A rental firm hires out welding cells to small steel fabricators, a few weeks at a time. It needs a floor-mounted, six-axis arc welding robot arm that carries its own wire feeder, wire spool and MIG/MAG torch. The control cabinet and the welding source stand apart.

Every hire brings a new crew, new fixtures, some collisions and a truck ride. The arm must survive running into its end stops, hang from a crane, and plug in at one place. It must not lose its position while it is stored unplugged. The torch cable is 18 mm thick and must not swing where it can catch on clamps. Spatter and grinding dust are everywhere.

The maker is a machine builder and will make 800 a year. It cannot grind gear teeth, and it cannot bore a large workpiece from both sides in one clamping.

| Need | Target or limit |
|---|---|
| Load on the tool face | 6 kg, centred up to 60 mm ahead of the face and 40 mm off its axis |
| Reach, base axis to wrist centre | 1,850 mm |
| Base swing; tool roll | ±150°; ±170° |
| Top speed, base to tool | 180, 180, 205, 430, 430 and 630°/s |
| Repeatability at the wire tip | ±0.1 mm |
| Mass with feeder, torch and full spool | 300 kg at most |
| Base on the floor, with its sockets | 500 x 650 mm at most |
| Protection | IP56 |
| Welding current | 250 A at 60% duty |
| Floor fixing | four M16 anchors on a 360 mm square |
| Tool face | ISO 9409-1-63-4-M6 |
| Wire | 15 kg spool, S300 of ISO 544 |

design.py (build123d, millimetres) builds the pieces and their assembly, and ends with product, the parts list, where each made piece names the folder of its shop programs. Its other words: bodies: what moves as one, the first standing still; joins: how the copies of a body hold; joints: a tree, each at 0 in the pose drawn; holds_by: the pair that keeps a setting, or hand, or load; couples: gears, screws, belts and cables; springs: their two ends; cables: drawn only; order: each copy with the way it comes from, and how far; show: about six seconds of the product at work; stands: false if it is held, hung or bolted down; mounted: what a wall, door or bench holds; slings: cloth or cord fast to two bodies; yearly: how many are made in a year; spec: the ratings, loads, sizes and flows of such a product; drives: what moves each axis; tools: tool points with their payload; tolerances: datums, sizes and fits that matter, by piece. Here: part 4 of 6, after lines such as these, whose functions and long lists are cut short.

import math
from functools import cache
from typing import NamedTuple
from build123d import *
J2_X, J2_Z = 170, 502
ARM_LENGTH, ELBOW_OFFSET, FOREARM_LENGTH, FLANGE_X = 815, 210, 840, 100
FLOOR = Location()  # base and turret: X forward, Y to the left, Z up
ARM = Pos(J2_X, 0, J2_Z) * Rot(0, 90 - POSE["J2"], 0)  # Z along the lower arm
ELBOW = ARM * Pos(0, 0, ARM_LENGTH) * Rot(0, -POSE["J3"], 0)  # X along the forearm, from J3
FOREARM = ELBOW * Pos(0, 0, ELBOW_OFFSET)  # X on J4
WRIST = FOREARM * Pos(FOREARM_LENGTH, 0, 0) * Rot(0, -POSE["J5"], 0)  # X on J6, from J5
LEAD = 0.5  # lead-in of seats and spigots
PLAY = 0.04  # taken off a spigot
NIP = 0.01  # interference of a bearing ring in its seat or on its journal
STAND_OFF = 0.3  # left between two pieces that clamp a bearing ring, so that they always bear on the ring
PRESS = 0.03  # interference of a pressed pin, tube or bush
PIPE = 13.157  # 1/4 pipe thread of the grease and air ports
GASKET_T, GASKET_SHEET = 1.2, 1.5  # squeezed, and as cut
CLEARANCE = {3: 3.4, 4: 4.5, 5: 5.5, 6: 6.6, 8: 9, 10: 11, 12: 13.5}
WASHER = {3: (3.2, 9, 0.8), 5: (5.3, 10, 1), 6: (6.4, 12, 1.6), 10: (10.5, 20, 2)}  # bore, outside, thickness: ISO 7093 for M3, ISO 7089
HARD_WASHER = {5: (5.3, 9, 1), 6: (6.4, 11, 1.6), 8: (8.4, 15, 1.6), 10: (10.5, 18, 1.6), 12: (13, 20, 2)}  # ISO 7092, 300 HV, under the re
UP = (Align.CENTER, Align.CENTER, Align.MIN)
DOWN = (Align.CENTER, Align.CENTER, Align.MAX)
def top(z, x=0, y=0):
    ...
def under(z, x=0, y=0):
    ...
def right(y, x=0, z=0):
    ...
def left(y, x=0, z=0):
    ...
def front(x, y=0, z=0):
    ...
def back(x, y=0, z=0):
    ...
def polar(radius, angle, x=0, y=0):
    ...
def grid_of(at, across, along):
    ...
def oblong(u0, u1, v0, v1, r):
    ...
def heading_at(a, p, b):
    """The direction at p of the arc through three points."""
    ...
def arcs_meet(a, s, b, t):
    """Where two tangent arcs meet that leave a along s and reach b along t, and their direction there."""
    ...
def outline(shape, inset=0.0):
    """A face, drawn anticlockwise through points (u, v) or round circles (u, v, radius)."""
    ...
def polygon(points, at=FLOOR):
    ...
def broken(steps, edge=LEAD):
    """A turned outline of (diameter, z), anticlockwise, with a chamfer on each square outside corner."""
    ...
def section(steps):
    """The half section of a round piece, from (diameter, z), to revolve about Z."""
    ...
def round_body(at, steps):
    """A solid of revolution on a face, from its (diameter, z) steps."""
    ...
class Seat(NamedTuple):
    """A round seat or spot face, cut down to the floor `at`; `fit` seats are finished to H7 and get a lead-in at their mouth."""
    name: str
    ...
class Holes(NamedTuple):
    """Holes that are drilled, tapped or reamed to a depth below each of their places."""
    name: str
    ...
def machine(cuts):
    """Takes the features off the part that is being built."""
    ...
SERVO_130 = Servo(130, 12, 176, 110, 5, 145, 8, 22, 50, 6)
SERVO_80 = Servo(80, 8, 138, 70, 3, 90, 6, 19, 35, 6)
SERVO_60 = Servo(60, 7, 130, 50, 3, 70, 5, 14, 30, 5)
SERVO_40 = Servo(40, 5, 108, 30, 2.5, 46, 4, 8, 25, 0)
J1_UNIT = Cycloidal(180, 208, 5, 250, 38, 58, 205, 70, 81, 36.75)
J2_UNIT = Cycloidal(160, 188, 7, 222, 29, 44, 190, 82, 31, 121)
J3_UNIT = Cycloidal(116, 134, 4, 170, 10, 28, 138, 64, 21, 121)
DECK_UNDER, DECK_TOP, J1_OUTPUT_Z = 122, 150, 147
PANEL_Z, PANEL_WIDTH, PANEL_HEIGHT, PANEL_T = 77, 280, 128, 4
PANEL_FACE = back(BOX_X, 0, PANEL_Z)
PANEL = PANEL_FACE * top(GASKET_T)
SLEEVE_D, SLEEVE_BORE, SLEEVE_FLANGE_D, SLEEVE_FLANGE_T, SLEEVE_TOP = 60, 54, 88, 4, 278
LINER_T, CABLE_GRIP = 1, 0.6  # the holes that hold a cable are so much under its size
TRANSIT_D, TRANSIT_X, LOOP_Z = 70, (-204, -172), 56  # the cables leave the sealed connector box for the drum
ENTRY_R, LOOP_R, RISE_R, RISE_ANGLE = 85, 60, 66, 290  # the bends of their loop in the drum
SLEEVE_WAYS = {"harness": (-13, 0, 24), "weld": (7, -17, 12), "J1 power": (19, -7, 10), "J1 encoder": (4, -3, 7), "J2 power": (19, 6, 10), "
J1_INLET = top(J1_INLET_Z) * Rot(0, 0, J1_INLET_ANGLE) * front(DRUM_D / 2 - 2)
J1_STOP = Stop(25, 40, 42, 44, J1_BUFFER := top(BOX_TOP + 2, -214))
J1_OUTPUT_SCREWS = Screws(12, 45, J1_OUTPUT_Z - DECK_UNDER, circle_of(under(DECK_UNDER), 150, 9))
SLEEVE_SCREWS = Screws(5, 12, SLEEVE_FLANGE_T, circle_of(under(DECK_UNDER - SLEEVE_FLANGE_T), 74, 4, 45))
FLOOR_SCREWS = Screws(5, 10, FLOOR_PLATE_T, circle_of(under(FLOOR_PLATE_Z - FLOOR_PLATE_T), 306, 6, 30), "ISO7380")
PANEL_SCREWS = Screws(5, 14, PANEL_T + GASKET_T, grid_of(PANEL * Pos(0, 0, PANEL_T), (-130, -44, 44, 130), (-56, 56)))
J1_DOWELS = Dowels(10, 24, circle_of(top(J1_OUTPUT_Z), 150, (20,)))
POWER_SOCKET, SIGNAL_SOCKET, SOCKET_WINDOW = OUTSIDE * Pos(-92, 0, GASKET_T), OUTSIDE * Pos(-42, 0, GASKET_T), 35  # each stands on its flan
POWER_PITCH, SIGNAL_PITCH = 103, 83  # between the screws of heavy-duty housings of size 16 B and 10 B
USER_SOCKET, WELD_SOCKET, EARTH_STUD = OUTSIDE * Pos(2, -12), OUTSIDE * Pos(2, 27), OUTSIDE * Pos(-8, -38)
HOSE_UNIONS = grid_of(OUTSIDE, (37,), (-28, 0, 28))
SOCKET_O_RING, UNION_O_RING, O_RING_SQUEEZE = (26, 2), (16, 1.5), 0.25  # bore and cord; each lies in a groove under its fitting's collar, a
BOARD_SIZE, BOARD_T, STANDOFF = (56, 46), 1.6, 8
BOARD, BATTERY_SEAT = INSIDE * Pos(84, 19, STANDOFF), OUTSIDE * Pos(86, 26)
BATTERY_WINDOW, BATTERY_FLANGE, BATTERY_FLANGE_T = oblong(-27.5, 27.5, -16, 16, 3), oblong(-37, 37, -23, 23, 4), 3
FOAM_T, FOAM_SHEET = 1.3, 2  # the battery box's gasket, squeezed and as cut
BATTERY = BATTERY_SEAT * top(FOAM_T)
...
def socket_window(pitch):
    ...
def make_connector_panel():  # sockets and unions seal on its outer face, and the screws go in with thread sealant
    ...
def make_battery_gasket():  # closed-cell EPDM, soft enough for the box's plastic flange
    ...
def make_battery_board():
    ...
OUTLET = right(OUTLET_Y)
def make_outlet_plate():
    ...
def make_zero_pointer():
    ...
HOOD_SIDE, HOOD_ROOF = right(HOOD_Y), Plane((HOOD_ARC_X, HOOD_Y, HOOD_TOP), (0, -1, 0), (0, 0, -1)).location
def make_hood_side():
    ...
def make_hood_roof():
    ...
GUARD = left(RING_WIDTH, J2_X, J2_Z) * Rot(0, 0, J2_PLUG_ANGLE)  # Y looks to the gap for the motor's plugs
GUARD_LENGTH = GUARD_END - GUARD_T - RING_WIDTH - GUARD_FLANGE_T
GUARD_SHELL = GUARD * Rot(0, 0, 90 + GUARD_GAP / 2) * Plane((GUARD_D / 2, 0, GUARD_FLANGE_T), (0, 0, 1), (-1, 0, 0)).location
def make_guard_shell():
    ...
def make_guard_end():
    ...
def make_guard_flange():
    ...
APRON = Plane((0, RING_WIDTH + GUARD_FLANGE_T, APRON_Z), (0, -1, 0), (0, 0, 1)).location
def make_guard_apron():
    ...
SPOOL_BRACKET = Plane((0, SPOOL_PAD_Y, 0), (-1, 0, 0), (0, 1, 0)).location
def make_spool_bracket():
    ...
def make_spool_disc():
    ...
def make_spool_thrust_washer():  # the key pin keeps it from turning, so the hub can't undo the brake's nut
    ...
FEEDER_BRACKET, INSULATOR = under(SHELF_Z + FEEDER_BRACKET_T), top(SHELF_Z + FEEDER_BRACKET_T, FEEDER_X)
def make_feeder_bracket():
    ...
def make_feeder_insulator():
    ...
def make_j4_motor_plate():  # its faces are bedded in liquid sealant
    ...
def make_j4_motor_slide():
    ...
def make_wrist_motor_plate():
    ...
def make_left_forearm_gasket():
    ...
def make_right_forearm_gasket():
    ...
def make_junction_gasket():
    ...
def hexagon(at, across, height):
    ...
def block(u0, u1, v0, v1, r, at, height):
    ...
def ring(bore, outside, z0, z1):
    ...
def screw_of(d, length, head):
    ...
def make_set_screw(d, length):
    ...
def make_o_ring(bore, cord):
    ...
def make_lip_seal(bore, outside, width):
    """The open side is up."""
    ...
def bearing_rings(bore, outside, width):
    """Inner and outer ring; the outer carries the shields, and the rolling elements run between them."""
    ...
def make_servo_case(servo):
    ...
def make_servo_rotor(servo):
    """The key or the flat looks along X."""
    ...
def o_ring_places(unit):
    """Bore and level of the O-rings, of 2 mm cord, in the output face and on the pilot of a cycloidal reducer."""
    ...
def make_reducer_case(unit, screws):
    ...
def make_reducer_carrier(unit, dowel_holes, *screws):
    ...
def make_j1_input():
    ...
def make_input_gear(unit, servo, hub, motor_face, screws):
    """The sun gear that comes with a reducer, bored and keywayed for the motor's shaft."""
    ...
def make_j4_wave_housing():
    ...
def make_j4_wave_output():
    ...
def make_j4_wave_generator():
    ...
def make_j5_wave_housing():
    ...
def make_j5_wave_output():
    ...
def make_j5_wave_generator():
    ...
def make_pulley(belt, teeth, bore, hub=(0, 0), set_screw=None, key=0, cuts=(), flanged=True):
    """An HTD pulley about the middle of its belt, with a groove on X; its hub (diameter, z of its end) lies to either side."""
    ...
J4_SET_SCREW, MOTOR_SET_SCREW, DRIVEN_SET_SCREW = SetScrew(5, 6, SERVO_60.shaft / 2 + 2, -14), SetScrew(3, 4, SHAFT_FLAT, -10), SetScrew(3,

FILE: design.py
def make_belt(belt):
    (r1, r2), (distance, a) = belt.radii(), belt.span()
    run, land, tooth = distance * math.cos(a), 0.127 * belt.pitch, 0.38 * belt.pitch

    def point(s, h):
        if s < run:
            return (r1 + h) * math.sin(a) + s * math.cos(a), (r1 + h) * math.cos(a) - s * math.sin(a)
        if (s := s - run) < r2 * (math.pi - 2 * a):
            return polar(r2 + h, math.degrees(math.pi / 2 - a - s / r2), distance)
        if (s := s - r2 * (math.pi - 2 * a)) < run:
            return distance + (r2 + h) * math.sin(a) - s * math.cos(a), -(r2 + h) * math.cos(a) - s * math.sin(a)
        return polar(r1 + h, math.degrees(a - math.pi / 2 - (s - run) / r1))

    teeth = [point((k + 0.5 + u) * belt.pitch, -land - h) for k in range(belt.teeth) for u, h in ((-0.32, 0), (-0.18, tooth), (0.18, tooth), (0.32, 0))]
    back_face = outline([(0, 0, r1 + 0.27 * belt.pitch), (distance, 0, r2 + 0.27 * belt.pitch)])
    with BuildPart() as band:
        extrude(Face(back_face.outer_wire(), [Wire.make_polygon(teeth)]), belt.width / 2, both=True)
    return band.part


def make_bevel_gear(teeth, mate, shift, bore, hub, end, pin):
    """A straight bevel gear with its apex at the origin and a tooth on X."""
    cone, reach = math.atan2(teeth, mate), BEVEL_MODULE * math.hypot(teeth, mate) / 2
    virtual, inner = teeth / math.cos(cone), 1 - BEVEL_FACE / reach

    def on_back_cone(height):
        return reach * math.sin(cone) + height * math.cos(cone), reach * math.cos(cone) - height * math.sin(cone)

    heights = [BEVEL_MODULE * (h + shift) for h in (-1.25, -0.7, -0.25, 0.2, 0.6, 1)]
    side = [(r / z, flank(BEVEL_MODULE, virtual, BEVEL_MODULE * virtual / 2 + h, shift, BEVEL_BACKLASH) / math.cos(cone)) for h in heights for r, z in [on_back_cone(h)]]
    rays = [polar(slope, 360 * k / teeth + way * angle) for k in range(teeth) for way, points in ((-1, side), (1, side[::-1])) for slope, angle in points]
    (root_r, root_z), (tip_r, tip_z) = on_back_cone(heights[0] - 0.3), on_back_cone(heights[-1] + 0.1)
    with BuildPart() as gear:
        loft([polygon([(u * z, v * z) for u, v in rays], top(z)) for z in (0.5 * tip_z, end + 1)], ruled=True)
        revolve(section([(bore, inner * root_z), (2 * inner * root_r, inner * root_z), (2 * inner * tip_r, inner * tip_z), (2 * tip_r, tip_z), (2 * root_r, root_z), (2 * root_r, end - 2), (hub, end - 2), (hub, end), (bore, end)]),
                Axis.Z, mode=Mode.INTERSECT)
        add(round_body(pin, [(CROSS_PIN, -12), (CROSS_PIN, 12)]), mode=Mode.SUBTRACT)
    return gear.part


def make_key(width, height, length):
    with BuildPart() as key:
        Box(height, width, length, align=(Align.MIN, Align.CENTER, Align.MAX))
    return key.part


def make_buffer(stop):
    return turned(broken(ring(stop.pin, stop.sleeve, 0, stop.height - 2), 1))


def make_dowel(d, length):
    return turned(broken([(0, 0), (d, 0), (d, length), (0, length)], 0.1 * d))


def make_spring_pin(d, length):  # ISO 8752, closed by its hole
    return turned(broken(ring(0.6 * d, d, 0, length), 0.06 * d))


def make_sleeve_liner():
    bore, foot, head = SLEEVE_BORE - 2 * LINER_T, -SLEEVE_FLANGE_T - 4, SLEEVE_TOP - DECK_UNDER
    return turned([(bore + 1, foot), (SLEEVE_BORE + 3 * PRESS, foot), (SLEEVE_BORE + 3 * PRESS, head), (SLEEVE_D - 1, head), (SLEEVE_D - 1, head + LINER_T), (bore + 2, head + LINER_T), (bore, head), (bore, foot + 2)])

def in_loop(lead):
    """Where a cable lies in the level part of the J1 loop: to the left of the pack's middle, and above it."""
    place = Vector(*SLEEVE_WAYS[lead][:2])
    return place.dot(Vector(*polar(1, RISE_ANGLE - 90))), place.dot(Vector(*polar(1, RISE_ANGLE)))


def make_cable_transit():
    length = TRANSIT_X[1] - TRANSIT_X[0]
    return turned([(0, -3), (TRANSIT_D + 8, -3), (TRANSIT_D + 8, 0), (TRANSIT_D + 0.6, 0), (TRANSIT_D + 0.6, length - 2), (TRANSIT_D - 2, length), (0, length)],
                  [Holes(lead, [top(length, *in_loop(lead))], d, length + 4) for lead, (_, _, d) in SLEEVE_WAYS.items()])


def in_pack(lead, spread=1):
    _, radius, angle = HARNESS_LEADS[lead]
    return Pos(*polar(spread * radius, angle))


def make_spout_gland():
    with BuildPart() as gland:
        add(block(-16, 16, -21, 21, 3, FLOOR, SPOUT_FLANGE_T))
        add(round_body(FLOOR, [(SPOUT_GLAND_D - 1, 1 - SPOUT_GLAND_DEPTH), (SPOUT_GLAND_D - PLAY, 2 - SPOUT_GLAND_DEPTH), (SPOUT_GLAND_D - PLAY, 1)]))
        add(round_body(FLOOR, [(HARNESS_D, -INSERT_DEPTH), (HARNESS_D, 1), (HARNESS_D + 3, SPOUT_FLANGE_T)]), mode=Mode.SUBTRACT)
        machine([SPOUT_SCREWS.seen_from(SPOUT_MOUTH).cleared("screw holes"),
                 *[Seat(lead, under(1 - INSERT_DEPTH) * in_pack(lead, INSERT_SPREAD), d, SPOUT_GLAND_DEPTH) for lead, (d, _, _) in HARNESS_LEADS.items()]])
    return gland.part


@cache
def harness_way():
    """The middle of the sleeve, on the lower arm: straight through the last saddle, in a bow past the elbow's hub, and straight into the spout gland."""
    saddle, spout_mouth = JACKET_END.position, ARM.inverse() * ELBOW * SPOUT_MOUTH
    start, mouth, end = Vector(saddle.X, saddle.Y, HARNESS_CLAMP_Z[-1] + SADDLE_WIDTH / 2), (spout_mouth * top(SPOUT_FLANGE_T)).position, (spout_mouth * top(-BRAID_DEPTH)).position
    points = [start, *map(Vector, J3_BOW), mouth]
    ways = [(start - saddle).normalized(), *map(heading_at, points, points[1:], points[2:]), (end - mouth).normalized()]
    edges = [Edge.make_line(saddle, start)]
    for a, b, s, t in zip(points, points[1:], ways, ways[1:]):
        joint, heading = arcs_meet(a, s, b, t)
        edges += [Edge.make_tangent_arc(a, s, joint), Edge.make_tangent_arc(joint, heading, b)]
    return [*edges, Edge.make_line(mouth, end)]


def make_harness_sleeve():  # drawn close on its leads; the braid widens where they part in a bend
    with BuildPart() as sleeve:
        with BuildSketch(JACKET_END):
            Circle(HARNESS_D / 2)
            Circle(HARNESS_D / 2 - BRAID_T, mode=Mode.SUBTRACT)
        sweep(path=Wire(harness_way()))
    return sleeve.part


def make_lock_nut():
    with BuildPart() as nut:
        add(make_nut(10, 16, 8.4))
        add(turned([(10, 8.4), (15, 8.4), (12.8, 11.4), (10, 11.4)]))
    return nut.part


def make_saddle(cable, reach):
    """A one-hole cable saddle about its screw; the cable runs along Y."""
    r, t = cable / 2, CLAMP_T
    with BuildPart() as saddle:
        with BuildSketch(Plane.XZ):
            with BuildLine():
                Polyline((-reach - r, r), (-reach - r, r / 2), (-reach - r - t, r / 2), (-reach - r - t, r))
                ThreePointArc((-reach - r - t, r), (-reach, 2 * r + t), (-reach + r + t, r))
                Polyline((-reach + r + t, r), (-reach + r + t, t), (0, t), (0, 0), (-reach + r, 0), (-reach + r, r))
                ThreePointArc((-reach + r, r), (-reach, 2 * r), (-reach - r, r))
            make_face()
        extrude(amount=SADDLE_WIDTH / 2, both=True)
        Cylinder(SADDLE_WIDTH / 2, t, align=UP)
        Cylinder(CLEARANCE[6] / 2, t, align=UP, mode=Mode.SUBTRACT)
    return saddle.part


def make_flanged_gland(cable, flange, screws):
    return turned([(cable + 0.4, -OUTLET_T), (cable + 5.6, -OUTLET_T), (cable + 5.6, 0), (flange, 0), (flange, GLAND_FLANGE_T), (flange - 20, GLAND_FLANGE_T), (flange - 20, 11), (flange - 24, 13), (cable + 0.4, 13)], [screws.cleared("screw holes")])


def make_fitting(thread, length, across, body, height, bore, behind=0):
    """A screwed-in gland, union or round socket: thread, hexagon and body, with a tail behind the panel."""
    with BuildPart() as fitting:
        add(hexagon(FLOOR, across, 0.2 * across))
        add(round_body(FLOOR, [(thread - 3, -length - behind - LEAD), (thread - 3, -length), (thread, LEAD - length), (thread, 1), (body, 1), (body, height - 2), (body - 3, height)]))
        Cylinder(bore / 2, 4 * (height + behind), mode=Mode.SUBTRACT)
    return fitting.part


def make_panel_fitting(o_ring, *sizes):
    """A round socket or union whose collar holds an O-ring against the panel."""
    bore, cord = o_ring
    groove, depth = bore + 2.6 * cord, (1 - O_RING_SQUEEZE) * cord
    with BuildPart() as fitting:
        add(make_fitting(*sizes))
        revolve(section(ring(bore - 2, groove + 2.5, 0, depth + 1)), Axis.Z)
        revolve(section(ring(bore, groove, 0, depth)), Axis.Z, mode=Mode.SUBTRACT)
    return fitting.part


def make_air_outlet():
    with BuildPart() as outlet:
        add(round_body(FLOOR, [(PIPE - 1, -8), (PIPE, -7.5), (PIPE, 0), (16, 0), (16, 5), (14, 5), (14, 12), (12, 14)]))
        Cylinder(4.1, 60, mode=Mode.SUBTRACT)
    return outlet.part


def make_washer(bore, outside, t):
    return turned(ring(bore, outside, 0, t))


def make_feeder_bush():
    end = -FEEDER_COLLAR_T - FEEDER_BRACKET_T + 0.3
    return turned([(6.2, end), (FEEDER_BUSH_D, end), (FEEDER_BUSH_D, -FEEDER_COLLAR_T), (FEEDER_COLLAR_D, -FEEDER_COLLAR_T), (FEEDER_COLLAR_D, 0), (6.2, 0)])


def make_nut(d, across, height):
    with BuildPart() as nut:
        add(hexagon(FLOOR, across, height))
        Cylinder(d / 2, height, align=UP, mode=Mode.SUBTRACT)
    return nut.part


def make_panel_socket(pitch, columns, rows, contact):
    end = pitch / 2
    with BuildPart() as socket:
        add(block(-21.5, 21.5, -end - 5, end + 5, 4, FLOOR, 4))
        add(block(-21.5, 21.5, 5 - end, end - 5, 4, FLOOR, 29))
        add(block(-17, 17, 9.5 - end, end - 9.5, 3, top(14), 15), mode=Mode.SUBTRACT)
        add(block(-16.5, 16.5, 9.5 - end, end - 9.5, 3, under(0), 18))
        with Locations(top(14)), GridLocations(28 / columns, (pitch - 23) / rows, columns, rows):
            Cylinder(contact / 2, 9, align=UP)
        machine([Holes("screw holes", grid_of(top(4), (-16, 16), (-end, end)), CLEARANCE[4], 4)])
    return socket.part


def make_socket_gasket(pitch):
    flange = outline(oblong(-21.5, 21.5, -pitch / 2 - 5, pitch / 2 + 5, 4))
    return plate(pierced(flange, socket_window(pitch), (place_on(FLOOR, *grid_of(FLOOR, (-16, 16), (-pitch / 2, pitch / 2))), CLEARANCE[4])), GASKET_SHEET)


def make_earth_lug():
    with BuildPart() as lug:
        add(plate(pierced(outline([(0, 0, 6), (14, 0, 2.5)]), ([(0, 0)], 6.4)), LUG_T))
        add(round_body(LUG_TAIL, [(4.8, -10), (4.8, 0)]))
    return lug.part


def make_standoff():
    with BuildPart() as standoff:
        add(hexagon(FLOOR, 5.5, STANDOFF))
        Cylinder(1.5, PANEL_T, align=DOWN)
        machine([Holes("thread", [top(STANDOFF)], 3, 5.5, "tap")])
    return standoff.part


def make_battery_pack():
    with BuildPart() as pack:
        extrude(outline(BATTERY_FLANGE), BATTERY_FLANGE_T)
        add(block(-27, 27, -15.5, 15.5, 3, top(6), -22))
        machine([BATTERY_SCREWS.seen_from(BATTERY).cleared("screw holes")])
    return pack.part


def make_connector_block():
    with BuildPart() as connector:
        add(block(-8, 8, -41, 41, 7, FLOOR, 3))
        add(block(-15, 15, -30, 30, 3, FLOOR, 50))
        with Locations(front(-15, 0, 40)), GridLocations(9.5, 1, 6, 1):
            Box(7.5, 14, 3, mode=Mode.SUBTRACT)
        machine([BLOCK_SCREWS.seen_from(JUNCTION_BLOCK).cleared("screw holes")])
    return connector.part


def make_wire_spool():
    return turned([(SPOOL_BORE, 0), (SPOOL_D, 0), (SPOOL_D, 4), (SPOOL_D - 40, 5), (SPOOL_D - 40, SPOOL_WIDTH - 5), (SPOOL_D, SPOOL_WIDTH - 4), (SPOOL_D, SPOOL_WIDTH), (SPOOL_BORE, SPOOL_WIDTH)],
                  [Holes("driving hole", [under(0, DRIVE_RADIUS)], DRIVE_HOLE, 25)])


def make_hub_nut():
    with BuildPart() as nut:
        revolve(section(broken(ring(HUB_THREAD, HUB_NUT_D, 0, HUB_NUT_T))), Axis.Z)
        with Locations(top(3)), PolarLocations(HUB_NUT_D / 2 + 3, 10):
            Cylinder(7, HUB_NUT_T, align=UP, mode=Mode.SUBTRACT)
    return nut.part


# the wire feeder, about the middle of its foot's length, below the wire; the wire runs along the axis of J4
WIRE_Z, ROLL_X, FEED_ROLL_D, PRESSURE_ROLL_D = ELBOW_OFFSET - FEEDER.position.Z, (-46, 26), 40, 30
FEEDER_INLET, FEEDER_OUTLET, FEEDER_TERMINAL = back(-88, 0, WIRE_Z), front(68, 0, WIRE_Z), right(-10, 54, WIRE_Z - 36)
FEEDER_SOCKETS = front(26, -19, WIRE_Z + 42)
FEEDER_SOCKET, GAS_INLET, GAS_INLET_HEIGHT = FEEDER_SOCKETS * Pos(4, 0), FEEDER_SOCKETS * Pos(-7, 0), 16
FEED_MOTOR, TORCH_PLUG, ADJUSTERS = left(42, -8, WIRE_Z - 4), FEEDER_OUTLET * top(34), [top(WIRE_Z + 14, x, -2) for x in (-78, 58)]
FEED_ROLLS, PRESSURE_ROLLS = [[right(6, x, WIRE_Z + way * (d / 2 + 0.5)) for x in ROLL_X] for way, d in ((-1, FEED_ROLL_D), (1, PRESSURE_ROLL_D))]
FEEDER_THREADS = [Holes("axles and adjusters", FEED_ROLLS + PRESSURE_ROLLS + ADJUSTERS, 8, 9, "tap"), Holes("wire guides", [FEEDER_INLET, FEEDER_OUTLET], 16, 13, "tap"), Holes("gas inlet", [GAS_INLET], 6, 7, "tap")]


def make_feeder_frame():
    with BuildPart() as frame:
        add(block(-46, 46, -8, 66, 5, FLOOR, 12))
        extrude(outline(oblong(-40, 36, 8, 50, 3)).moved(right(34)), 24)
        extrude(outline([(-60, 46, 18), (48, 42, 18), (54, WIRE_Z + 20, 12), (-74, WIRE_Z + 20, 12)]).moved(right(20)), 14)
        add(round_body(FEED_MOTOR, [(136, -24), (136, -6), (124, 0)]))  # gear case
        for rear in (-88, 48):
            extrude(outline(oblong(rear, rear + 20, WIRE_Z - 14, WIRE_Z + 14, 3)).moved(right(12)), 24)  # wire guides
        bosses = [right(-10, x, 40) for x in (-42, 44)]
        add([round_body(at, [(24, -18), (22, 0)]) for at in bosses] + [round_body(FEEDER_TERMINAL, [(14, -18), (12, 0)])])
        add(block(-14, 35, -7, 8, 5, FEEDER_SOCKETS * top(-16), 16))  # gas valve and control socket
        add(block(0, 50, WIRE_Z + 20, WIRE_Z + 52, 12, right(20), 12))
        add([round_body(at, [(14, -10), (14, 0)]) for at in bosses] + [round_body(FEED_MOTOR, [(40, -6), (40, 0)]), round_body(FEEDER_INLET, [(3, -170), (3, 0)])], mode=Mode.SUBTRACT)
        machine([FEEDER_SCREWS.seen_from(FEEDER).tapped("foot"), *FEEDER_THREADS])
    return frame.part


def make_feed_motor():
    return turned([(0, -5), (40, -5), (40, 0), (112, 0), (112, 22), (104, 28), (50, 32), (50, 52), (0, 52)])


def make_feed_roll(d):
    with BuildPart() as roll:
        add(round_body(FLOOR, [(8, -7), (8, 0), (d, 0), (d, 5), (d - 1, 6), (d, 7), (d, 12), (0.62 * d, 12), (0.62 * d, 15)]))
        add(hexagon(top(15), 0.42 * d, 8))
    return roll.part


def make_adjuster():
    return turned([(0, -6), (8, -6), (8, 0), (11, 0), (11, 3), (7, 3), (7, 24), (17, 24), (17, 54), (13, 58), (9, 58), (8, 70), (2, 78), (0, 78)])


def make_torch_socket():
    return turned([(3, -12), (16, -12), (16, 0), (36, 0), (44, 4), (44, 34), (24, 34), (24, 20), (3, 20)])


def make_torch_plug():
    return turned([(3, -12), (24, -12), (24, 0), (46, 0), (46, 46), (36, 52), (28, 60), (3, 60)])


def make_shock_sensor():
    """Z runs along J6 from the wrist's centre."""
    seat = FLANGE_X + ADAPTER_T
    ribs = [step for z in range(149, 165, 4) for step in ((76, z), (73, z + 1), (76, z + 2))]
    with BuildPart() as sensor:
        add(round_body(FLOOR, [(WRIST_BORE - 0.1, seat - 4), (WRIST_BORE - 0.1, seat), (ADAPTER_D - 2, seat), (ADAPTER_D - 2, 135), (92, 136), (92, 146), (76, 147), *ribs, (76, 166), (48, 200), (26, 206), (26, SENSOR_END + 7)]))
        add(block(-20, 20, -20, 20, 9, top(190), SENSOR_END - 190))
        add(round_body(FLOOR, [(22, seat - 4), (22, 150), (4, 150), (4, SENSOR_END - 30), (NECK_D + 0.05, SENSOR_END - 30), (NECK_D + 0.05, SENSOR_END + 7)]), mode=Mode.SUBTRACT)
        add(round_body(front(0).inverse() * NECK_SET_SCREW, [(6, -12), (6, 4)]), mode=Mode.SUBTRACT)
        with Locations(top(NECK_KEY_X - NECK_KEY[0] / 2 - 1)):
            Box(NECK_KEY[1] + NIP, NECK_D / 2 + NECK_KEY[2], 40, align=(Align.CENTER, Align.MAX, Align.MIN), mode=Mode.SUBTRACT)
        machine(counterbored(SENSOR_SCREWS.seen_from(front(0)), "screw seats", 40))
    return sensor.part


NECK_END, INSULATOR_Z, NOZZLE_END = 100, (47, 69), 146


def make_torch_neck():
    corner = Vector(NECK_BEND_X, 0, 0)
    with BuildPart() as neck:
        with BuildLine() as path:
            FilletPolyline((SENSOR_END - 30, 0, 0), corner, (NOZZLE * top(INSULATOR_Z[1])).position, radius=70)
        with BuildSketch(Plane.YZ.offset(SENSOR_END - 30)):
            Circle(NECK_D / 2)
            Circle(2, mode=Mode.SUBTRACT)
        sweep(path=path.line)
        with Locations(top(-NECK_D / 2 - 1, NECK_KEY_X)):
            Box(*NECK_KEY)
        add(turned([(4, INSULATOR_Z[1]), (16, INSULATOR_Z[1]), (16, INSULATOR_Z[1] + 14), (12, INSULATOR_Z[1] + 16), (12, NECK_END + 14), (6, NECK_END + 14), (6, NECK_END), (4, NECK_END)]).moved(NOZZLE))
        add([round_body(NOZZLE * top(NECK_END - 6) * across, [(2, -7), (2, 7)]) for across in (front(0), left(0))], mode=Mode.SUBTRACT)  # the gas leaves by four holes, round the tip
    return neck.part


def make_gas_nozzle():
    z = INSULATOR_Z[1]
    return turned([(16, z), (20, z), (20, NOZZLE_END - 22), (16.5, NOZZLE_END), (13.5, NOZZLE_END), (17, NOZZLE_END - 22), (17, z + 12), (16, z + 12)])


def make_contact_tip():
    z = NECK_END + 14
    return turned([(1.3, z - 8), (6, z - 8), (6, z), (8, z), (8, z + 22), (5, z + 30), (1.3, z + 30)])


# ================================================================ assembly
J4_DRIVEN, J4_DRIVER = [ELBOW * J4_BELT_PLANE * at for at in J4_BELT.pulleys()]
J5_DRIVEN, J5_DRIVER = [FOREARM * J5_BELT_PLANE * at for at in J5_BELT.pulleys()]
J6_DRIVEN, J6_DRIVER = [FOREARM * J6_BELT_PLANE * at for at in J6_BELT.pulleys()]
J4_OUTPUT, WRIST_MOTOR_BACK = FOREARM * front(J4_SEAT_X + J4_OUTPUT_Z), top(MOTOR_SEAT_Y - BELT_Y)
J6_INPUT, BEVEL_PHASE = J6_DRIVEN * top(-GEAR_LUG_Y[0] - BELT_Y), Rot(0, 0, 180 / BEVEL_GEAR_TEETH)
J1_ROTOR = J1_PINION * under(J1_MOTOR_Z - J1_PINION.position.Z)
CONDUIT_FOOT, CONDUIT_HEAD = top(SPOOL_ROOF_Z, *CONDUIT_XY), ELBOW * FEEDER * FEEDER_INLET
PORTS = [J1_PORT, J2_PORT, ARM * J2_PORT_OUT, ELBOW * J3_PORT, J1_INLET * top(-1.5), ARM * J3_PORT_OUT]
EARTH_INSIDE = PANEL * EARTH_STUD * under(-PANEL_T)
EARTH_POINTS = [PANEL * EARTH_STUD, TURRET_EARTH, ELBOW * ELBOW_EARTH, EARTH_INSIDE]
SQUEEZE = (GASKET_SHEET - GASKET_T) / 2


def on_hard_washers(screws):
    """Round the output bolts of J1 to J3, the reducer's face and the load plates are bedded in liquid gasket, which keeps the grease from the bolts' holes"""
    return screws.on_washers(HARD_WASHER[screws.d][2])


def washered(screws):
    return screws.on_washers(WASHER[screws.d][2])


SCREWS = {  # name: the body that they ride on, their frame, the set
    "J1 output bolt with thread lock": ("base", FLOOR, on_hard_washers(J1_OUTPUT_SCREWS)), "Sleeve screw with thread lock": ("base", FLOOR, SLEEVE_SCREWS), "Floor plate screw with thread lock": ("base", FLOOR, FLOOR_SCREWS),
    "Panel screw with thread lock": ("base", FLOOR, PANEL_SCREWS), "Socket screw": ("base", PANEL, SOCKET_SCREWS),
    "Board screw": ("base", PANEL, BOARD_SCREWS), "Battery screw": ("base", PANEL, BATTERY_SCREWS), "Earth screw": ("base", PANEL, EARTH_SCREW),
    "Turret earth screw": ("turret", FLOOR, TURRET_EARTH_SCREW), "Elbow earth screw": ("elbow", ELBOW, ELBOW_EARTH_SCREW), "Bush screw with thread lock": ("turret", FLOOR, BUSH_SCREWS),
    "J1 gear screw with thread lock": ("J1 gear", J1_GEAR, J1_GEAR_SCREWS), "J1 case bolt": ("turret", FLOOR, J1_CASE_SCREWS), "J1 motor screw": ("turret", FLOOR, J1_MOTOR_SCREWS),
    "J2 case bolt": ("turret", FLOOR, J2_CASE_SCREWS), "J2 motor screw": ("turret", FLOOR, J2_MOTOR_SCREWS), "J2 input screw with thread lock": ("J2 rotor", FLOOR, J2_INPUT_SCREW),
    "Guard screw with thread lock": ("turret", FLOOR, GUARD_SCREWS), "Hood screw with thread lock": ("turret", FLOOR, HOOD_SCREWS), "Outlet screw with thread lock": ("turret", FLOOR, OUTLET_SCREWS),
    "Harness gland screw": ("turret", FLOOR, HARNESS_GLAND_SCREWS), "Weld gland screw": ("turret", FLOOR, WELD_GLAND_SCREWS), "Pointer screw with thread lock": ("turret", FLOOR, POINTER_SCREWS),
    "Spool bracket screw with thread lock": ("turret", FLOOR, SPOOL_BRACKET_SCREWS), "Spindle screw with thread lock": ("turret", FLOOR, SPINDLE_SCREWS),
    "J2 output bolt with thread lock": ("lower arm", ARM, on_hard_washers(J2_OUTPUT_SCREWS)), "J2 rim bolt with thread lock": ("lower arm", ARM, on_hard_washers(J2_RIM_SCREWS)),
    "J3 output bolt with thread lock": ("lower arm", ARM, on_hard_washers(J3_OUTPUT_SCREWS)), "Harness saddle screw with thread lock": ("lower arm", ARM, HARNESS_CLAMP_SCREWS), "Cable saddle screw with thread lock": ("lower arm", ARM, WELD_CLAMP_SCREWS),
    "J3 case bolt": ("elbow", ELBOW, J3_CASE_SCREWS), "J3 motor screw": ("elbow", ELBOW, J3_MOTOR_SCREWS), "J3 input screw with thread lock": ("J3 rotor", ELBOW, J3_INPUT_SCREW),
    "J4 case screw": ("elbow", ELBOW, J4_UNIT_SCREWS), "J4 plate screw": ("elbow", ELBOW, J4_PLATE_SCREWS),
    "J4 slide screw with thread lock": ("elbow", ELBOW, washered(J4_SLIDE_SCREWS)), "Spout gland screw": ("elbow", ELBOW, SPOUT_SCREWS),
    "J4 motor screw": ("elbow", ELBOW, J4_MOTOR_SCREWS), "J4 pulley screw with thread lock": ("J4 input", J4_DRIVEN, J4_PULLEY_SCREWS), "Junction screw with thread lock": ("elbow", ELBOW, JUNCTION_SCREWS),
    "Block screw": ("elbow", ELBOW, BLOCK_SCREWS), "Feeder bracket screw with thread lock": ("elbow", ELBOW, FEEDER_BRACKET_SCREWS), "Feeder screw with thread lock": ("elbow", ELBOW, washered(FEEDER_SCREWS)),
    "J4 output screw": ("forearm", FOREARM, on_hard_washers(J4_OUTPUT_SCREWS)), "J5 case screw": ("forearm", FOREARM, J5_UNIT_SCREWS), "J5 plate screw with thread lock": ("forearm", FOREARM, J5_PLATE_SCREWS),
    "J6 plate screw with thread lock": ("forearm", FOREARM, J6_PLATE_SCREWS), "J5 motor screw": ("forearm", FOREARM, J5_MOTOR_SCREWS), "J6 motor screw": ("forearm", FOREARM, J6_MOTOR_SCREWS),
    "Left cover screw with thread lock": ("forearm", FOREARM, COVER_SCREWS[LEFT]), "Right cover screw with thread lock": ("forearm", FOREARM, COVER_SCREWS[RIGHT]),
    "J5 output screw": ("wrist", WRIST, on_hard_washers(J5_OUTPUT_SCREWS)), "Trunnion screw": ("wrist", WRIST, TRUNNION_SCREWS), "Bearing cover screw": ("wrist", WRIST, J6_COVER_SCREWS),
    "Retaining screw with thread lock": ("wrist", WRIST, washered(RETAINING_SCREWS)), "J6 end screw with thread lock": ("J6 input", J6_INPUT, J6_END_SCREW),
    "Ring gear screw with thread lock": ("flange", WRIST, J6_GEAR_SCREWS), "Adapter screw": ("flange", WRIST, ADAPTER_SCREWS),
    "Sensor screw": ("flange", WRIST, SENSOR_SCREWS)}


def fitted(name):
    _, frame, screws = SCREWS[name]
    return [frame * at * screw_of(screws.d, screws.length, screws.head) for at in screws.places]


def pinned(frame, dowels, make=make_spring_pin):
    return [frame * at * top(-dowels.length / 2) * make(dowels.d, dowels.length) for at in dowels.places]

def under_collar(at, bore, cord):
    return PANEL * at * top((0.5 - O_RING_SQUEEZE) * cord) * make_o_ring(bore, cord)


def o_rings(unit):
    return [top(z) * make_o_ring(bore, 2) for bore, z in o_ring_places(unit)]


if __name__ == "__main__":
    main_motor, main_rotor = make_servo_case(SERVO_130), make_servo_rotor(SERVO_130)
    wrist_motor, wrist_rotor, motor_plate = make_servo_case(SERVO_40), make_servo_rotor(SERVO_40), make_wrist_motor_plate()
    j1_rings, j2_rings, j3_rings = o_rings(J1_UNIT), o_rings(J2_UNIT), o_rings(J3_UNIT)
    j1_bearing, j5_bearing, j6_bearing = bearing_rings(*J1_BEARING), bearing_rings(*J5_BEARING), bearing_rings(*J6_BEARING)
    input_bearing, pinion_bearing = bearing_rings(*INPUT_BEARING), bearing_rings(*PINION_BEARING)
    standoff, union, plug = make_standoff(), make_panel_fitting(UNION_O_RING, 14, 9, 17, 15, 18, 8.2, 8), make_set_screw(PIPE, 10)
    harness_saddle, cable_saddle, gland = make_saddle(HARNESS_D, HARNESS_CLAMP_REACH), make_saddle(WELD_CABLE_D, WELD_CLAMP_REACH), make_fitting(GLAND_THREAD, 8, 27, 25, 8, 19)
    load_plate, coupling = make_j2_load_plate(), make_fitting(16, 12, 20, 18, 34, 5)
    way_plug, shim = turned([(0, -8), (DRIVER_WAY_D - 1, -8), (DRIVER_WAY_D + 0.3, -6), (DRIVER_WAY_D + 0.3, 0), (16, 0), (15, 2), (0, 2)]), make_washer(16, PINION_BEARING[1] - 0.1, SHIM_T)
    feed_roll, pressure_roll, adjuster = make_feed_roll(FEED_ROLL_D), make_feed_roll(PRESSURE_ROLL_D), make_adjuster()
    socket_nut, union_nut, feeder = make_nut(24, 27, 4), make_nut(14, 17, 4), ELBOW * FEEDER
    earth_lug, toothed_washer, air_outlet, feeder_bush = make_earth_lug(), make_washer(6.4, 11, LOCK_WASHER_T), make_air_outlet(), make_feeder_bush()
    washer, hard_washer = [{d: make_washer(*size) for d, size in table.items()} for table in (WASHER, HARD_WASHER)]

    assembly = Compound(children=[
        FLOOR * make_base(),  # Base-1
        FLOOR_PLATE * make_floor_plate(),  # Floor plate-1
        top(DECK_UNDER) * make_j1_cable_sleeve(),  # J1 cable sleeve-1
        top(DECK_UNDER + 0.6) * make_o_ring(SLEEVE_D, 1.5),  # Sleeve O-ring-1
        top(DECK_UNDER) * make_sleeve_liner(),  # Sleeve liner-1
        front(TRANSIT_X[0], 0, LOOP_Z) * make_cable_transit(),  # Cable transit-1
        *[at * hard_washer[12] for at in J1_OUTPUT_SCREWS.places],  # J1 bolt washer
        J1_BUFFER * make_j1_stop_pin(),  # J1 stop pin-1
        J1_BUFFER * make_buffer(J1_STOP),  # J1 buffer-1
        *pinned(FLOOR, J1_DOWELS),  # J1 dowel
        PANEL_FACE * top(-SQUEEZE) * make_panel_gasket(),  # Panel gasket-1
        PANEL * make_connector_panel(),  # Connector panel-1
        PANEL * POWER_SOCKET * make_panel_socket(POWER_PITCH, 3, 9, 2.5),  # Motor socket-1
        PANEL * SIGNAL_SOCKET * make_panel_socket(SIGNAL_PITCH, 6, 7, 1.6),  # Encoder socket-1
        PANEL * USER_SOCKET * make_panel_fitting(SOCKET_O_RING, 24, 9, 27, 24, 20, 12, 5),  # User socket-1
        PANEL * WELD_SOCKET * make_panel_fitting(SOCKET_O_RING, 24, 9, 30, 28, 16, 13, 16),  # Welding socket-1
        PANEL * POWER_SOCKET * top(SQUEEZE - GASKET_SHEET) * make_socket_gasket(POWER_PITCH),  # Motor socket gasket-1
        PANEL * SIGNAL_SOCKET * top(SQUEEZE - GASKET_SHEET) * make_socket_gasket(SIGNAL_PITCH),  # Encoder socket gasket-1
        *[under_collar(at, *SOCKET_O_RING) for at in (USER_SOCKET, WELD_SOCKET)],  # Socket O-ring
        *[under_collar(at, *UNION_O_RING) for at in HOSE_UNIONS],  # Union O-ring
        *[PANEL * at * under(-PANEL_T) * socket_nut for at in (USER_SOCKET, WELD_SOCKET)],  # Socket nut
        *[PANEL * at * under(-PANEL_T) * union_nut for at in HOSE_UNIONS],  # Union nut
        *[PANEL * at * union for at in HOSE_UNIONS[:2]],  # Hose union
        PANEL * HOSE_UNIONS[2] * make_panel_fitting(UNION_O_RING, 14, 9, 17, 15, 18, 6.2, 8),  # Gas union-1
        *[at * earth_lug for at in EARTH_POINTS],  # Earth lug
        *[at * top(LUG_T) * toothed_washer for at in EARTH_POINTS],  # Toothed lock washer
        EARTH_INSIDE * top(LUG_T + LOCK_WASHER_T) * make_nut(6, 10, 5.2),  # Earth nut-1
        *[PANEL * at * standoff for at in STANDOFFS],  # Standoff
        PANEL * BOARD * make_battery_board(),  # Battery board-1
        PANEL * BATTERY_SEAT * top((FOAM_T - FOAM_SHEET) / 2) * make_battery_gasket(),  # Battery gasket-1
        PANEL * BATTERY * make_battery_pack(),  # Battery pack-1
        # J1
        J1_SEAT * make_reducer_case(J1_UNIT, J1_CASE_SCREWS.seen_from(J1_SEAT)),  # J1 reducer case-1
        J1_SEAT * make_reducer_carrier(J1_UNIT, J1_DOWELS.sockets(J1_SEAT), J1_OUTPUT_SCREWS.seen_from(J1_SEAT)),  # J1 reducer carrier-1
        J1_GEAR * top(J1_OUTPUT_Z - J1_GEAR_Z) * make_j1_input(),  # J1 reducer input-1
        J1_SEAT * j1_rings[0],  # J1 face O-ring-1
        J1_SEAT * j1_rings[1],  # J1 pilot O-ring-1
        J1_GEAR * make_j1_centre_gear(),  # J1 centre gear-1
        top(J1_BEARING_Z) * j1_bearing[0],  # J1 bearing inner ring-1
        top(J1_BEARING_Z) * j1_bearing[1],  # J1 bearing outer ring-1
        under(J1_SEAL_Z + J1_SEAL[2]) * make_lip_seal(*J1_SEAL),  # J1 seal-1
        J1_MOTOR * top(0.75) * make_o_ring(SERVO_130.pilot, 2),  # J1 motor O-ring-1
        J1_MOTOR * main_motor,  # J1 motor-1
        J1_ROTOR * main_rotor,  # J1 motor rotor-1
        J1_PINION * make_j1_pinion(),  # J1 pinion-1
        J1_PINION * J1_SET_SCREW * make_set_screw(6, 6),  # J1 set screw with thread lock-1
        FLOOR * make_turret(),  # Turret-1
        BUSH * top((BUSH_T - BUSH_SHEET) / 2) * make_j1_cable_bush(),  # J1 cable bush-1
        BUSH * top(BUSH_T) * make_j1_bush_plate(),  # J1 bush plate-1
        *[at * Pos(0, 0, 1) * plug for at in PORTS],  # Grease plug
        HOOD_SIDE * make_hood_side(),  # Hood side-1
        HOOD_ROOF * make_hood_roof(),  # Hood roof-1
        OUTLET * make_outlet_plate(),  # Outlet plate-1
        HARNESS_GLAND * make_flanged_gland(HARNESS_D, HARNESS_GLAND_D, HARNESS_GLAND_SCREWS.seen_from(HARNESS_GLAND)),  # Harness gland-1
        WELD_GLAND * make_flanged_gland(WELD_CABLE_D, WELD_GLAND_D, WELD_GLAND_SCREWS.seen_from(WELD_GLAND)),  # Weld cable gland-1
        J2_LEAD_HOLE * turned([(24, -11), (31, -11), (J2_LEAD_HOLE_D + 0.2, -9), (J2_LEAD_HOLE_D + 0.2, 0), (40, 0), (38, 3), (24, 3)]),  # Lead grommet-1
        POINTER * make_zero_pointer(),  # Zero pointer-1
        # spool
        SPOOL_BRACKET * make_spool_bracket(),  # Spool bracket-1
        SPINDLE * make_spool_spindle(),  # Spool spindle-1
        SPINDLE * top(SPOOL_SEAT) * make_wire_spool(),  # Wire spool-1
        SPINDLE * top(SPINDLE_SHOULDER) * make_washer(SPINDLE_D + 1, SPINDLE_FOOT_D, LINING_T),  # Spool brake washer-1
        SPINDLE * make_spool_hub(),  # Spool hub-1
        SPINDLE * top(HUB_Z, DRIVE_RADIUS) * make_dowel(*DRIVE_PIN),  # Spool drive pin-1
        *pinned(SPINDLE, KEY_PIN, make_dowel),  # Spool key pin
        SPINDLE * top(SPINDLE_END - STUD_DEPTH + STUD_LENGTH) * turned([(0, -STUD_LENGTH), (8.8, -STUD_LENGTH), (10, 0.6 - STUD_LENGTH), (10, 0), (0, 0)]),  # Spool stud with nylon patch-1
        SPINDLE * top(HUB_POCKET_Z) * make_spool_thrust_washer(),  # Spool thrust washer-1
        SPINDLE * top(BRAKE_SPRING_Z) * make_spool_brake_spring(),  # Spool brake spring-1
        SPINDLE * top(BRAKE_SPRING_Z + BRAKE_FITTED) * washer[10],  # Spring washer-1
        SPINDLE * top(BRAKE_SPRING_Z + BRAKE_FITTED + WASHER[10][2]) * make_lock_nut(),  # Spool brake nut-1
        SPINDLE * top(DISC_Z) * make_spool_disc(),  # Spool disc-1
        SPINDLE * top(DISC_Z + DISC_T) * make_hub_nut(),  # Spool hub nut-1
        *[at * coupling for at in (CONDUIT_FOOT, CONDUIT_HEAD)],  # Conduit coupling
        CONDUIT_FOOT * under(-SPOOL_BRACKET_T) * make_nut(16, 22, 5),  # Coupling nut-1
        # J2
        J2_CASE * make_reducer_case(J2_UNIT, J2_CASE_SCREWS.seen_from(J2_CASE)),  # J2 reducer case-1
        ARM * J2_CARRIER * make_reducer_carrier(J2_UNIT, J2_DOWELS.sockets(J2_CARRIER), J2_OUTPUT_SCREWS.seen_from(J2_CARRIER), J2_RIM_SCREWS.seen_from(J2_CARRIER)),  # J2 reducer carrier-1
        J2_CASE * Rot(0, 0, 90 + J2_PLUG_ANGLE) * make_input_gear(J2_UNIT, SERVO_130, J2_SEAL[0], RING_WIDTH - J2_OUTPUT_Y, J2_INPUT_SCREW),  # J2 reducer input-1
        J2_CASE * j2_rings[0],  # J2 face O-ring-1
        J2_CASE * j2_rings[1],  # J2 pilot O-ring-1
        right(J2_SEAL_Y + J2_SEAL[2], J2_X, J2_Z) * make_lip_seal(*J2_SEAL),  # J2 seal-1
        J2_MOTOR * main_motor,  # J2 motor-1
        J2_MOTOR * main_rotor,  # J2 motor rotor-1
        GUARD * make_guard_flange(),  # Guard flange-1
        GUARD_SHELL * make_guard_shell(),  # Guard shell-1
        GUARD * top(GUARD_FLANGE_T + GUARD_LENGTH) * make_guard_end(),  # Guard end-1
        APRON * make_guard_apron(),  # Guard apron-1
        ARM * make_lower_arm(),  # Lower arm-1
        *[ARM * at * hard_washer[10] for at in J2_OUTPUT_SCREWS.places],  # J2 bolt washer
        *[ARM * at * hard_washer[8] for at in J2_RIM_SCREWS.places],  # J2 rim bolt washer
        *[ARM * at * hard_washer[10] for at in J3_OUTPUT_SCREWS.places],  # J3 bolt washer
        *[ARM * at * load_plate for at in J2_LOAD_PLATES],  # J2 load plate
        ARM * J3_PORT_OUT * make_j3_load_ring(),  # J3 load ring-1
        *pinned(ARM, J2_DOWELS),  # J2 dowel
        *pinned(ARM, J3_DOWELS),  # J3 dowel
        ARM * J2_BUFFER * make_j2_stop_pin(),  # J2 stop pin-1
        ARM * J2_BUFFER * make_buffer(J2_STOP),  # J2 buffer-1
        ARM * right(J3_DISH_Y, 0, ARM_LENGTH) * make_j3_cap(),  # J3 cap-1
        ARM * right(J3_DISH_Y, 0, ARM_LENGTH) * top(sum(J3_CAP_GROOVE[1:]) / 2) * make_o_ring(J3_CAP_GROOVE[0], 2),  # Cap O-ring-1
        *[ARM * at * harness_saddle for at in HARNESS_CLAMP_SCREWS.mouths()],  # Harness saddle
        *[ARM * at * cable_saddle for at in WELD_CLAMP_SCREWS.mouths()],  # Cable saddle
        ARM * make_harness_sleeve(),  # Harness sleeve-1
        # J3
        ELBOW * J3_CASE * make_reducer_case(J3_UNIT, J3_CASE_SCREWS.seen_from(J3_CASE)),  # J3 reducer case-1
        ARM * J3_CARRIER * make_reducer_carrier(J3_UNIT, J3_DOWELS.sockets(J3_CARRIER), J3_OUTPUT_SCREWS.seen_from(J3_CARRIER)),  # J3 reducer carrier-1
        ELBOW * J3_CASE * make_input_gear(J3_UNIT, SERVO_80, J3_SEAL[0], LEG_LEFT - J3_OUTPUT_Y, J3_INPUT_SCREW),  # J3 reducer input-1
        ELBOW * J3_CASE * j3_rings[0],  # J3 face O-ring-1
        ELBOW * J3_CASE * j3_rings[1],  # J3 pilot O-ring-1
        ELBOW * right(J3_SEAL_Y + J3_SEAL[2]) * make_lip_seal(*J3_SEAL),  # J3 seal-1
        ELBOW * J3_MOTOR * make_servo_case(SERVO_80),  # J3 motor-1
        ELBOW * J3_MOTOR * make_servo_rotor(SERVO_80),  # J3 motor rotor-1
        ELBOW * make_elbow_housing(),  # Elbow housing-1
        ELBOW * J3_BUFFER * make_j3_stop_pin(),  # J3 stop pin-1
        ELBOW * J3_BUFFER * make_buffer(J3_STOP),  # J3 buffer-1
        *[ELBOW * at * gland for at in JUNCTION_GLANDS],  # Junction gland
        ELBOW * FEEDER_GLAND * make_fitting(20, 7, 22, 20, 20, 13.2),  # Feeder gland-1
        *[ELBOW * at * air_outlet for at in AIR_OUTLETS],  # Air outlet
        ELBOW * JUNCTION_BLOCK * make_connector_block(),  # Connector block-1
        ELBOW * right(JUNCTION_Y + SQUEEZE) * make_junction_gasket(),  # Junction gasket-1
        ELBOW * make_junction_cover(),  # Junction cover-1
        ELBOW * SPOUT_MOUTH * make_spout_gland(),  # Spout gland-1
        # wire feeder
        ELBOW * FEEDER_BRACKET * make_feeder_bracket(),  # Feeder bracket-1
        ELBOW * INSULATOR * make_feeder_insulator(),  # Feeder insulator-1
        *[ELBOW * at * feeder_bush for at in FEEDER_SCREWS.places],  # Insulating bush
        *[ELBOW * at * washer[6] for at in FEEDER_SCREWS.places],  # Feeder washer
        feeder * make_feeder_frame(),  # Feeder frame-1
        feeder * FEED_MOTOR * make_feed_motor(),  # Feed motor-1
        *[feeder * at * feed_roll for at in FEED_ROLLS],  # Feed roll
        *[feeder * at * pressure_roll for at in PRESSURE_ROLLS],  # Pressure roll
        *[feeder * at * adjuster for at in ADJUSTERS],  # Pressure adjuster
        feeder * GAS_INLET * make_fitting(6, 5, 10, 9.8, GAS_INLET_HEIGHT, 2.8),  # Gas inlet-1
        feeder * FEEDER_OUTLET * make_torch_socket(),  # Torch socket-1
        feeder * TORCH_PLUG * make_torch_plug(),  # Torch plug-1
        # J4
        ELBOW * J4_UNIT * make_j4_wave_housing(),  # J4 reducer case-1
        ELBOW * J4_UNIT * make_j4_wave_output(),  # J4 reducer output-1
        J4_DRIVEN * top(J4_SEAT_X - J4_BELT_X) * make_j4_wave_generator(),  # J4 wave generator-1
        J4_DRIVEN * make_pulley(J4_BELT, J4_BELT.driven, TUBE_D + 1.5, (J4_INPUT_D + 6, J4_PULLEY_FACE + J4_REGISTER), cuts=J4_PULLEY_CUTS + counterbored(J4_PULLEY_SCREWS, "screw seats", 8)),  # J4 pulley-1
        J4_DRIVER * make_pulley(J4_BELT, J4_BELT.driver, SERVO_60.shaft, (28, -28), J4_SET_SCREW, SERVO_60.key, flanged=False),  # J4 motor pulley-1
        J4_DRIVER * J4_SET_SCREW.at() * make_set_screw(*J4_SET_SCREW[:2]),  # J4 set screw with thread lock-1
        ELBOW * J4_BELT_PLANE * make_belt(J4_BELT),  # J4 belt-1
        ELBOW * J4_PLATE * make_j4_motor_plate(),  # J4 motor plate-1
        *pinned(ELBOW, J4_DOWELS),  # J4 dowel
        ELBOW * J4_WINDOW * turned(broken([(0, -6), (J4_WINDOW_THREAD, -6), (J4_WINDOW_THREAD, 0), (24, 0), (24, 3), (0, 3)])),  # Belt window plug-1
        ELBOW * J4_SLIDE * make_j4_motor_slide(),  # J4 motor slide-1
        ELBOW * J4_PLATE * under(J4_PLATE_T) * make_lip_seal(*J4_SEAL),  # J4 seal-1
        ELBOW * J4_MOTOR * make_servo_case(SERVO_60),  # J4 motor-1
        J4_DRIVER * top(J4_MOTOR_X - J4_BELT_X) * make_servo_rotor(SERVO_60),  # J4 motor rotor-1
        *[ELBOW * at * washer[5] for at in J4_SLIDE_SCREWS.places],  # J4 slide washer
        J4_OUTPUT * make_j4_tube_flange(),  # J4 tube flange-1
        J4_OUTPUT * make_j4_cable_tube(),  # J4 cable tube-1
        FOREARM * make_forearm(),  # Forearm-1
        *pinned(FOREARM, FOREARM_DOWELS),  # Forearm dowel
        *[FOREARM * at * hard_washer[6] for at in J4_OUTPUT_SCREWS.places],  # J4 output washer

        *[FOREARM * at * way_plug for at in DRIVER_WAYS],  # Driver way plug
        FOREARM * right(CHEEK_Y + GASKET_T + SQUEEZE) * make_left_forearm_gasket(),  # Left forearm gasket-1
        FOREARM * right(SQUEEZE - CHEEK_Y) * make_right_forearm_gasket(),  # Right forearm gasket-1
        FOREARM * make_left_forearm_cover(),  # Left forearm cover-1
        FOREARM * make_right_forearm_cover(),  # Right forearm cover-1
        # J5
        *[FOREARM * at * motor_plate for at in (J5_MOTOR, J6_MOTOR)],  # Wrist motor plate
        FOREARM * J5_MOTOR * wrist_motor,  # J5 motor-1
        J5_DRIVER * WRIST_MOTOR_BACK * wrist_rotor,  # J5 motor rotor-1
        J5_DRIVER * make_pulley(J5_BELT, J5_BELT.driver, SERVO_40.shaft, (16, -14), MOTOR_SET_SCREW),  # J5 motor pulley-1
        J5_DRIVEN * make_pulley(J5_BELT, J5_BELT.driven, 8, set_screw=DRIVEN_SET_SCREW),  # J5 pulley-1
        FOREARM * J5_BELT_PLANE * make_belt(J5_BELT),  # J5 belt-1
        FOREARM * J5_UNIT * make_j5_wave_housing(),  # J5 reducer case-1
        WRIST * left(J5_SEAT_Y) * make_j5_wave_output(),  # J5 reducer output-1
        J5_DRIVEN * top(J5_SEAT_Y - BELT_Y) * make_j5_wave_generator(),  # J5 wave generator-1
        WRIST * make_wrist_body(),  # Wrist body-1
        *pinned(WRIST, WRIST_DOWEL),  # Wrist dowel
        *[WRIST * at * hard_washer[5] for at in J5_OUTPUT_SCREWS.places],  # J5 output washer
        WRIST * TRUNNION * make_j5_trunnion(),  # J5 trunnion-1
        WRIST * right(J5_BEARING_Y) * j5_bearing[0],  # J5 bearing inner ring-1
        WRIST * right(J5_BEARING_Y) * j5_bearing[1],  # J5 bearing outer ring-1
        # J6
        FOREARM * J6_MOTOR * wrist_motor,  # J6 motor-1
        J6_DRIVER * WRIST_MOTOR_BACK * wrist_rotor,  # J6 motor rotor-1
        J6_DRIVER * make_pulley(J6_BELT, J6_BELT.driver, SERVO_40.shaft, (16, -14), MOTOR_SET_SCREW),  # J6 motor pulley-1
        J6_DRIVEN * make_pulley(J6_BELT, J6_BELT.driven, INPUT_BEARING[0], (12, -BELT_Y - TRUNNION_END), key=J6_KEY[0], cuts=J6_PULLEY_CUTS),  # J6 pulley-1
        J6_INPUT * top(J6_SHAFT_END - STAND_OFF, J6_KEYWAY_X) * make_key(*J6_KEY),  # J6 key-1
        J6_INPUT * top(J6_SHAFT_END + STAND_OFF) * make_washer(*J6_END_WASHER),  # J6 end washer-1
        *[at * grub.at() * make_set_screw(*grub[:2]) for at, grub in ((J5_DRIVER, MOTOR_SET_SCREW), (J5_DRIVEN, DRIVEN_SET_SCREW), (J6_DRIVER, MOTOR_SET_SCREW))],  # Pulley set screw with thread lock
        FOREARM * J6_BELT_PLANE * make_belt(J6_BELT),  # J6 belt-1
        J6_INPUT * make_j6_input_shaft(),  # J6 input shaft-1
        *[WRIST * TRUNNION * top(z) * input_bearing[0] for z in INPUT_BEARING_Z],  # Input bearing inner ring
        *[WRIST * TRUNNION * top(z) * input_bearing[1] for z in INPUT_BEARING_Z],  # Input bearing outer ring
        WRIST * TRUNNION * top(INPUT_BEARING_Z[0] - SHIM_T) * make_washer(INPUT_BEARING[0] + 0.05, 14, SHIM_T),  # Input shim-1
        WRIST * TRUNNION * top(INPUT_BEARING_Z[1] - INPUT_SPACER_T) * make_washer(INPUT_BEARING[0] + 0.05, 14, INPUT_SPACER_T),  # Input spacer-1
        WRIST * BEVEL_AXIS * make_bevel_gear(BEVEL_PINION_TEETH, BEVEL_GEAR_TEETH, BEVEL_SHIFT, STUB_D, 12, J6_SHAFT_Y - GEAR_LUG_Y[0] + COLLAR_Z, (WRIST * BEVEL_AXIS).inverse() * J6_INPUT * PINION_PIN),  # Bevel pinion-1
        J6_INPUT * PINION_PIN * top(-6) * turned(ring(1, CROSS_PIN, 0, 12)),  # Pinion pin-1
        WRIST * J6_SHAFT * BEVEL_PHASE * make_bevel_gear(BEVEL_GEAR_TEETH, BEVEL_PINION_TEETH, -BEVEL_SHIFT, PINION_BEARING[0], 12, PINION_BEARING_X[0], BEVEL_PHASE.inverse() * WHEEL_PIN),  # Bevel wheel-1
        WRIST * J6_SHAFT * WHEEL_PIN * top(-9) * turned(ring(1, CROSS_PIN, 0, 18)),  # Wheel pin-1
        WRIST * J6_SHAFT * make_j6_pinion_shaft(),  # J6 pinion shaft-1
        *[WRIST * J6_SHAFT * top(x) * pinion_bearing[0] for x in PINION_BEARING_X],  # Pinion bearing inner ring
        *[WRIST * J6_SHAFT * top(x) * pinion_bearing[1] for x in PINION_BEARING_X],  # Pinion bearing outer ring
        *[WRIST * J6_SHAFT * top(x) * shim for x in SHIM_X],  # Pinion shim
        WRIST * CARTRIDGE * make_j6_pinion_cartridge(),  # J6 pinion cartridge-1
        *[WRIST * at * washer[3] for at in RETAINING_SCREWS.places],  # Retaining washer
        *[WRIST * at * top(-0.2) * make_set_screw(5, 8) for at in J6_PORTS],  # J6 grease screw with sealant
        WRIST * front(0) * make_wrist_cable_guide(),  # Wrist cable guide-1
        WRIST * J6_GEAR * make_j6_ring_gear(),  # J6 ring gear-1
        WRIST * front(J6_BEARING_X) * j6_bearing[0],  # J6 bearing inner ring-1
        WRIST * front(J6_BEARING_X) * j6_bearing[1],  # J6 bearing outer ring-1
        WRIST * J6_FACE * make_j6_bearing_cover(),  # J6 bearing cover-1
        WRIST * J6_FACE * under(J6_SEAL_Z + J6_SEAL[2]) * make_lip_seal(*J6_SEAL),  # J6 seal-1
        WRIST * J6_FACE * make_tool_flange(),  # Tool flange-1
        WRIST * J6_FACE * under(INNER_SEAL_FACE) * make_lip_seal(*J6_INNER_SEAL),  # J6 inner seal-1
        WRIST * front(FLANGE_X - CENTRING_T) * make_flange_ring(),  # Flange ring-1
        # torch
        WRIST * DOWEL * top(-6) * make_dowel(6, 12),  # Flange dowel-1
        WRIST * front(FLANGE_X) * make_torch_adapter(),  # Torch adapter-1
        WRIST * front(0) * make_shock_sensor(),  # Shock sensor-1
        WRIST * make_torch_neck(),  # Torch neck-1
        WRIST * NECK_SET_SCREW * make_set_screw(6, 10),  # Neck set screw-1
        WRIST * NOZZLE * turned(broken(ring(NECK_D - 0.04, 21, *INSULATOR_Z))),  # Nozzle insulator-1
        WRIST * NOZZLE * make_contact_tip(),  # Contact tip-1
        WRIST * NOZZLE * make_gas_nozzle(),  # Gas nozzle-1
        # screws
        *fitted("J1 output bolt with thread lock"),  # J1 output bolt with thread lock
        *fitted("Sleeve screw with thread lock"),  # Sleeve screw with thread lock
        *fitted("Floor plate screw with thread lock"),  # Floor plate screw with thread lock
        *fitted("Panel screw with thread lock"),  # Panel screw with thread lock
        *fitted("Socket screw"),  # Socket screw
        *fitted("Board screw"),  # Board screw
        *fitted("Battery screw"),  # Battery screw
        *fitted("Earth screw"),  # Earth screw
        *fitted("Turret earth screw"),  # Turret earth screw
        *fitted("Elbow earth screw"),  # Elbow earth screw
        *fitted("Bush screw with thread lock"),  # Bush screw with thread lock
        *fitted("J1 gear screw with thread lock"),  # J1 gear screw with thread lock
        *fitted("J1 case bolt"),  # J1 case bolt
        *fitted("J1 motor screw"),  # J1 motor screw
        *fitted("J2 case bolt"),  # J2 case bolt
        *fitted("J2 motor screw"),  # J2 motor screw
        *fitted("J2 input screw with thread lock"),  # J2 input screw with thread lock
        *fitted("Guard screw with thread lock"),  # Guard screw with thread lock
        *fitted("Hood screw with thread lock"),  # Hood screw with thread lock
        *fitted("Outlet screw with thread lock"),  # Outlet screw with thread lock
        *fitted("Harness gland screw"),  # Harness gland screw
        *fitted("Weld gland screw"),  # Weld gland screw
        *fitted("Pointer screw with thread lock"),  # Pointer screw with thread lock
        *fitted("Spool bracket screw with thread lock"),  # Spool bracket screw with thread lock
        *fitted("Spindle screw with thread lock"),  # Spindle screw with thread lock
        *fitted("J2 output bolt with thread lock"),  # J2 output bolt with thread lock
        *fitted("J2 rim bolt with thread lock"),  # J2 rim bolt with thread lock
        *fitted("J3 output bolt with thread lock"),  # J3 output bolt with thread lock
        *fitted("Harness saddle screw with thread lock"),  # Harness saddle screw with thread lock
        *fitted("Cable saddle screw with thread lock"),  # Cable saddle screw with thread lock
        *fitted("J3 case bolt"),  # J3 case bolt
        *fitted("J3 motor screw"),  # J3 motor screw
        *fitted("J3 input screw with thread lock"),  # J3 input screw with thread lock
        *fitted("J4 case screw"),  # J4 case screw
        *fitted("J4 plate screw"),  # J4 plate screw
        *fitted("J4 slide screw with thread lock"),  # J4 slide screw with thread lock
        *fitted("Spout gland screw"),  # Spout gland screw
        *fitted("J4 motor screw"),  # J4 motor screw
        *fitted("J4 pulley screw with thread lock"),  # J4 pulley screw with thread lock
        *fitted("Junction screw with thread lock"),  # Junction screw with thread lock
        *fitted("Block screw"),  # Block screw
        *fitted("Feeder bracket screw with thread lock"),  # Feeder bracket screw with thread lock
        *fitted("Feeder screw with thread lock"),  # Feeder screw with thread lock
        *fitted("J4 output screw"),  # J4 output screw
        *fitted("J5 case screw"),  # J5 case screw
        *fitted("J5 plate screw with thread lock"),  # J5 plate screw with thread lock
        *fitted("J6 plate screw with thread lock"),  # J6 plate screw with thread lock
        *fitted("J5 motor screw"),  # J5 motor screw
        *fitted("J6 motor screw"),  # J6 motor screw
        *fitted("Left cover screw with thread lock"),  # Left cover screw with thread lock
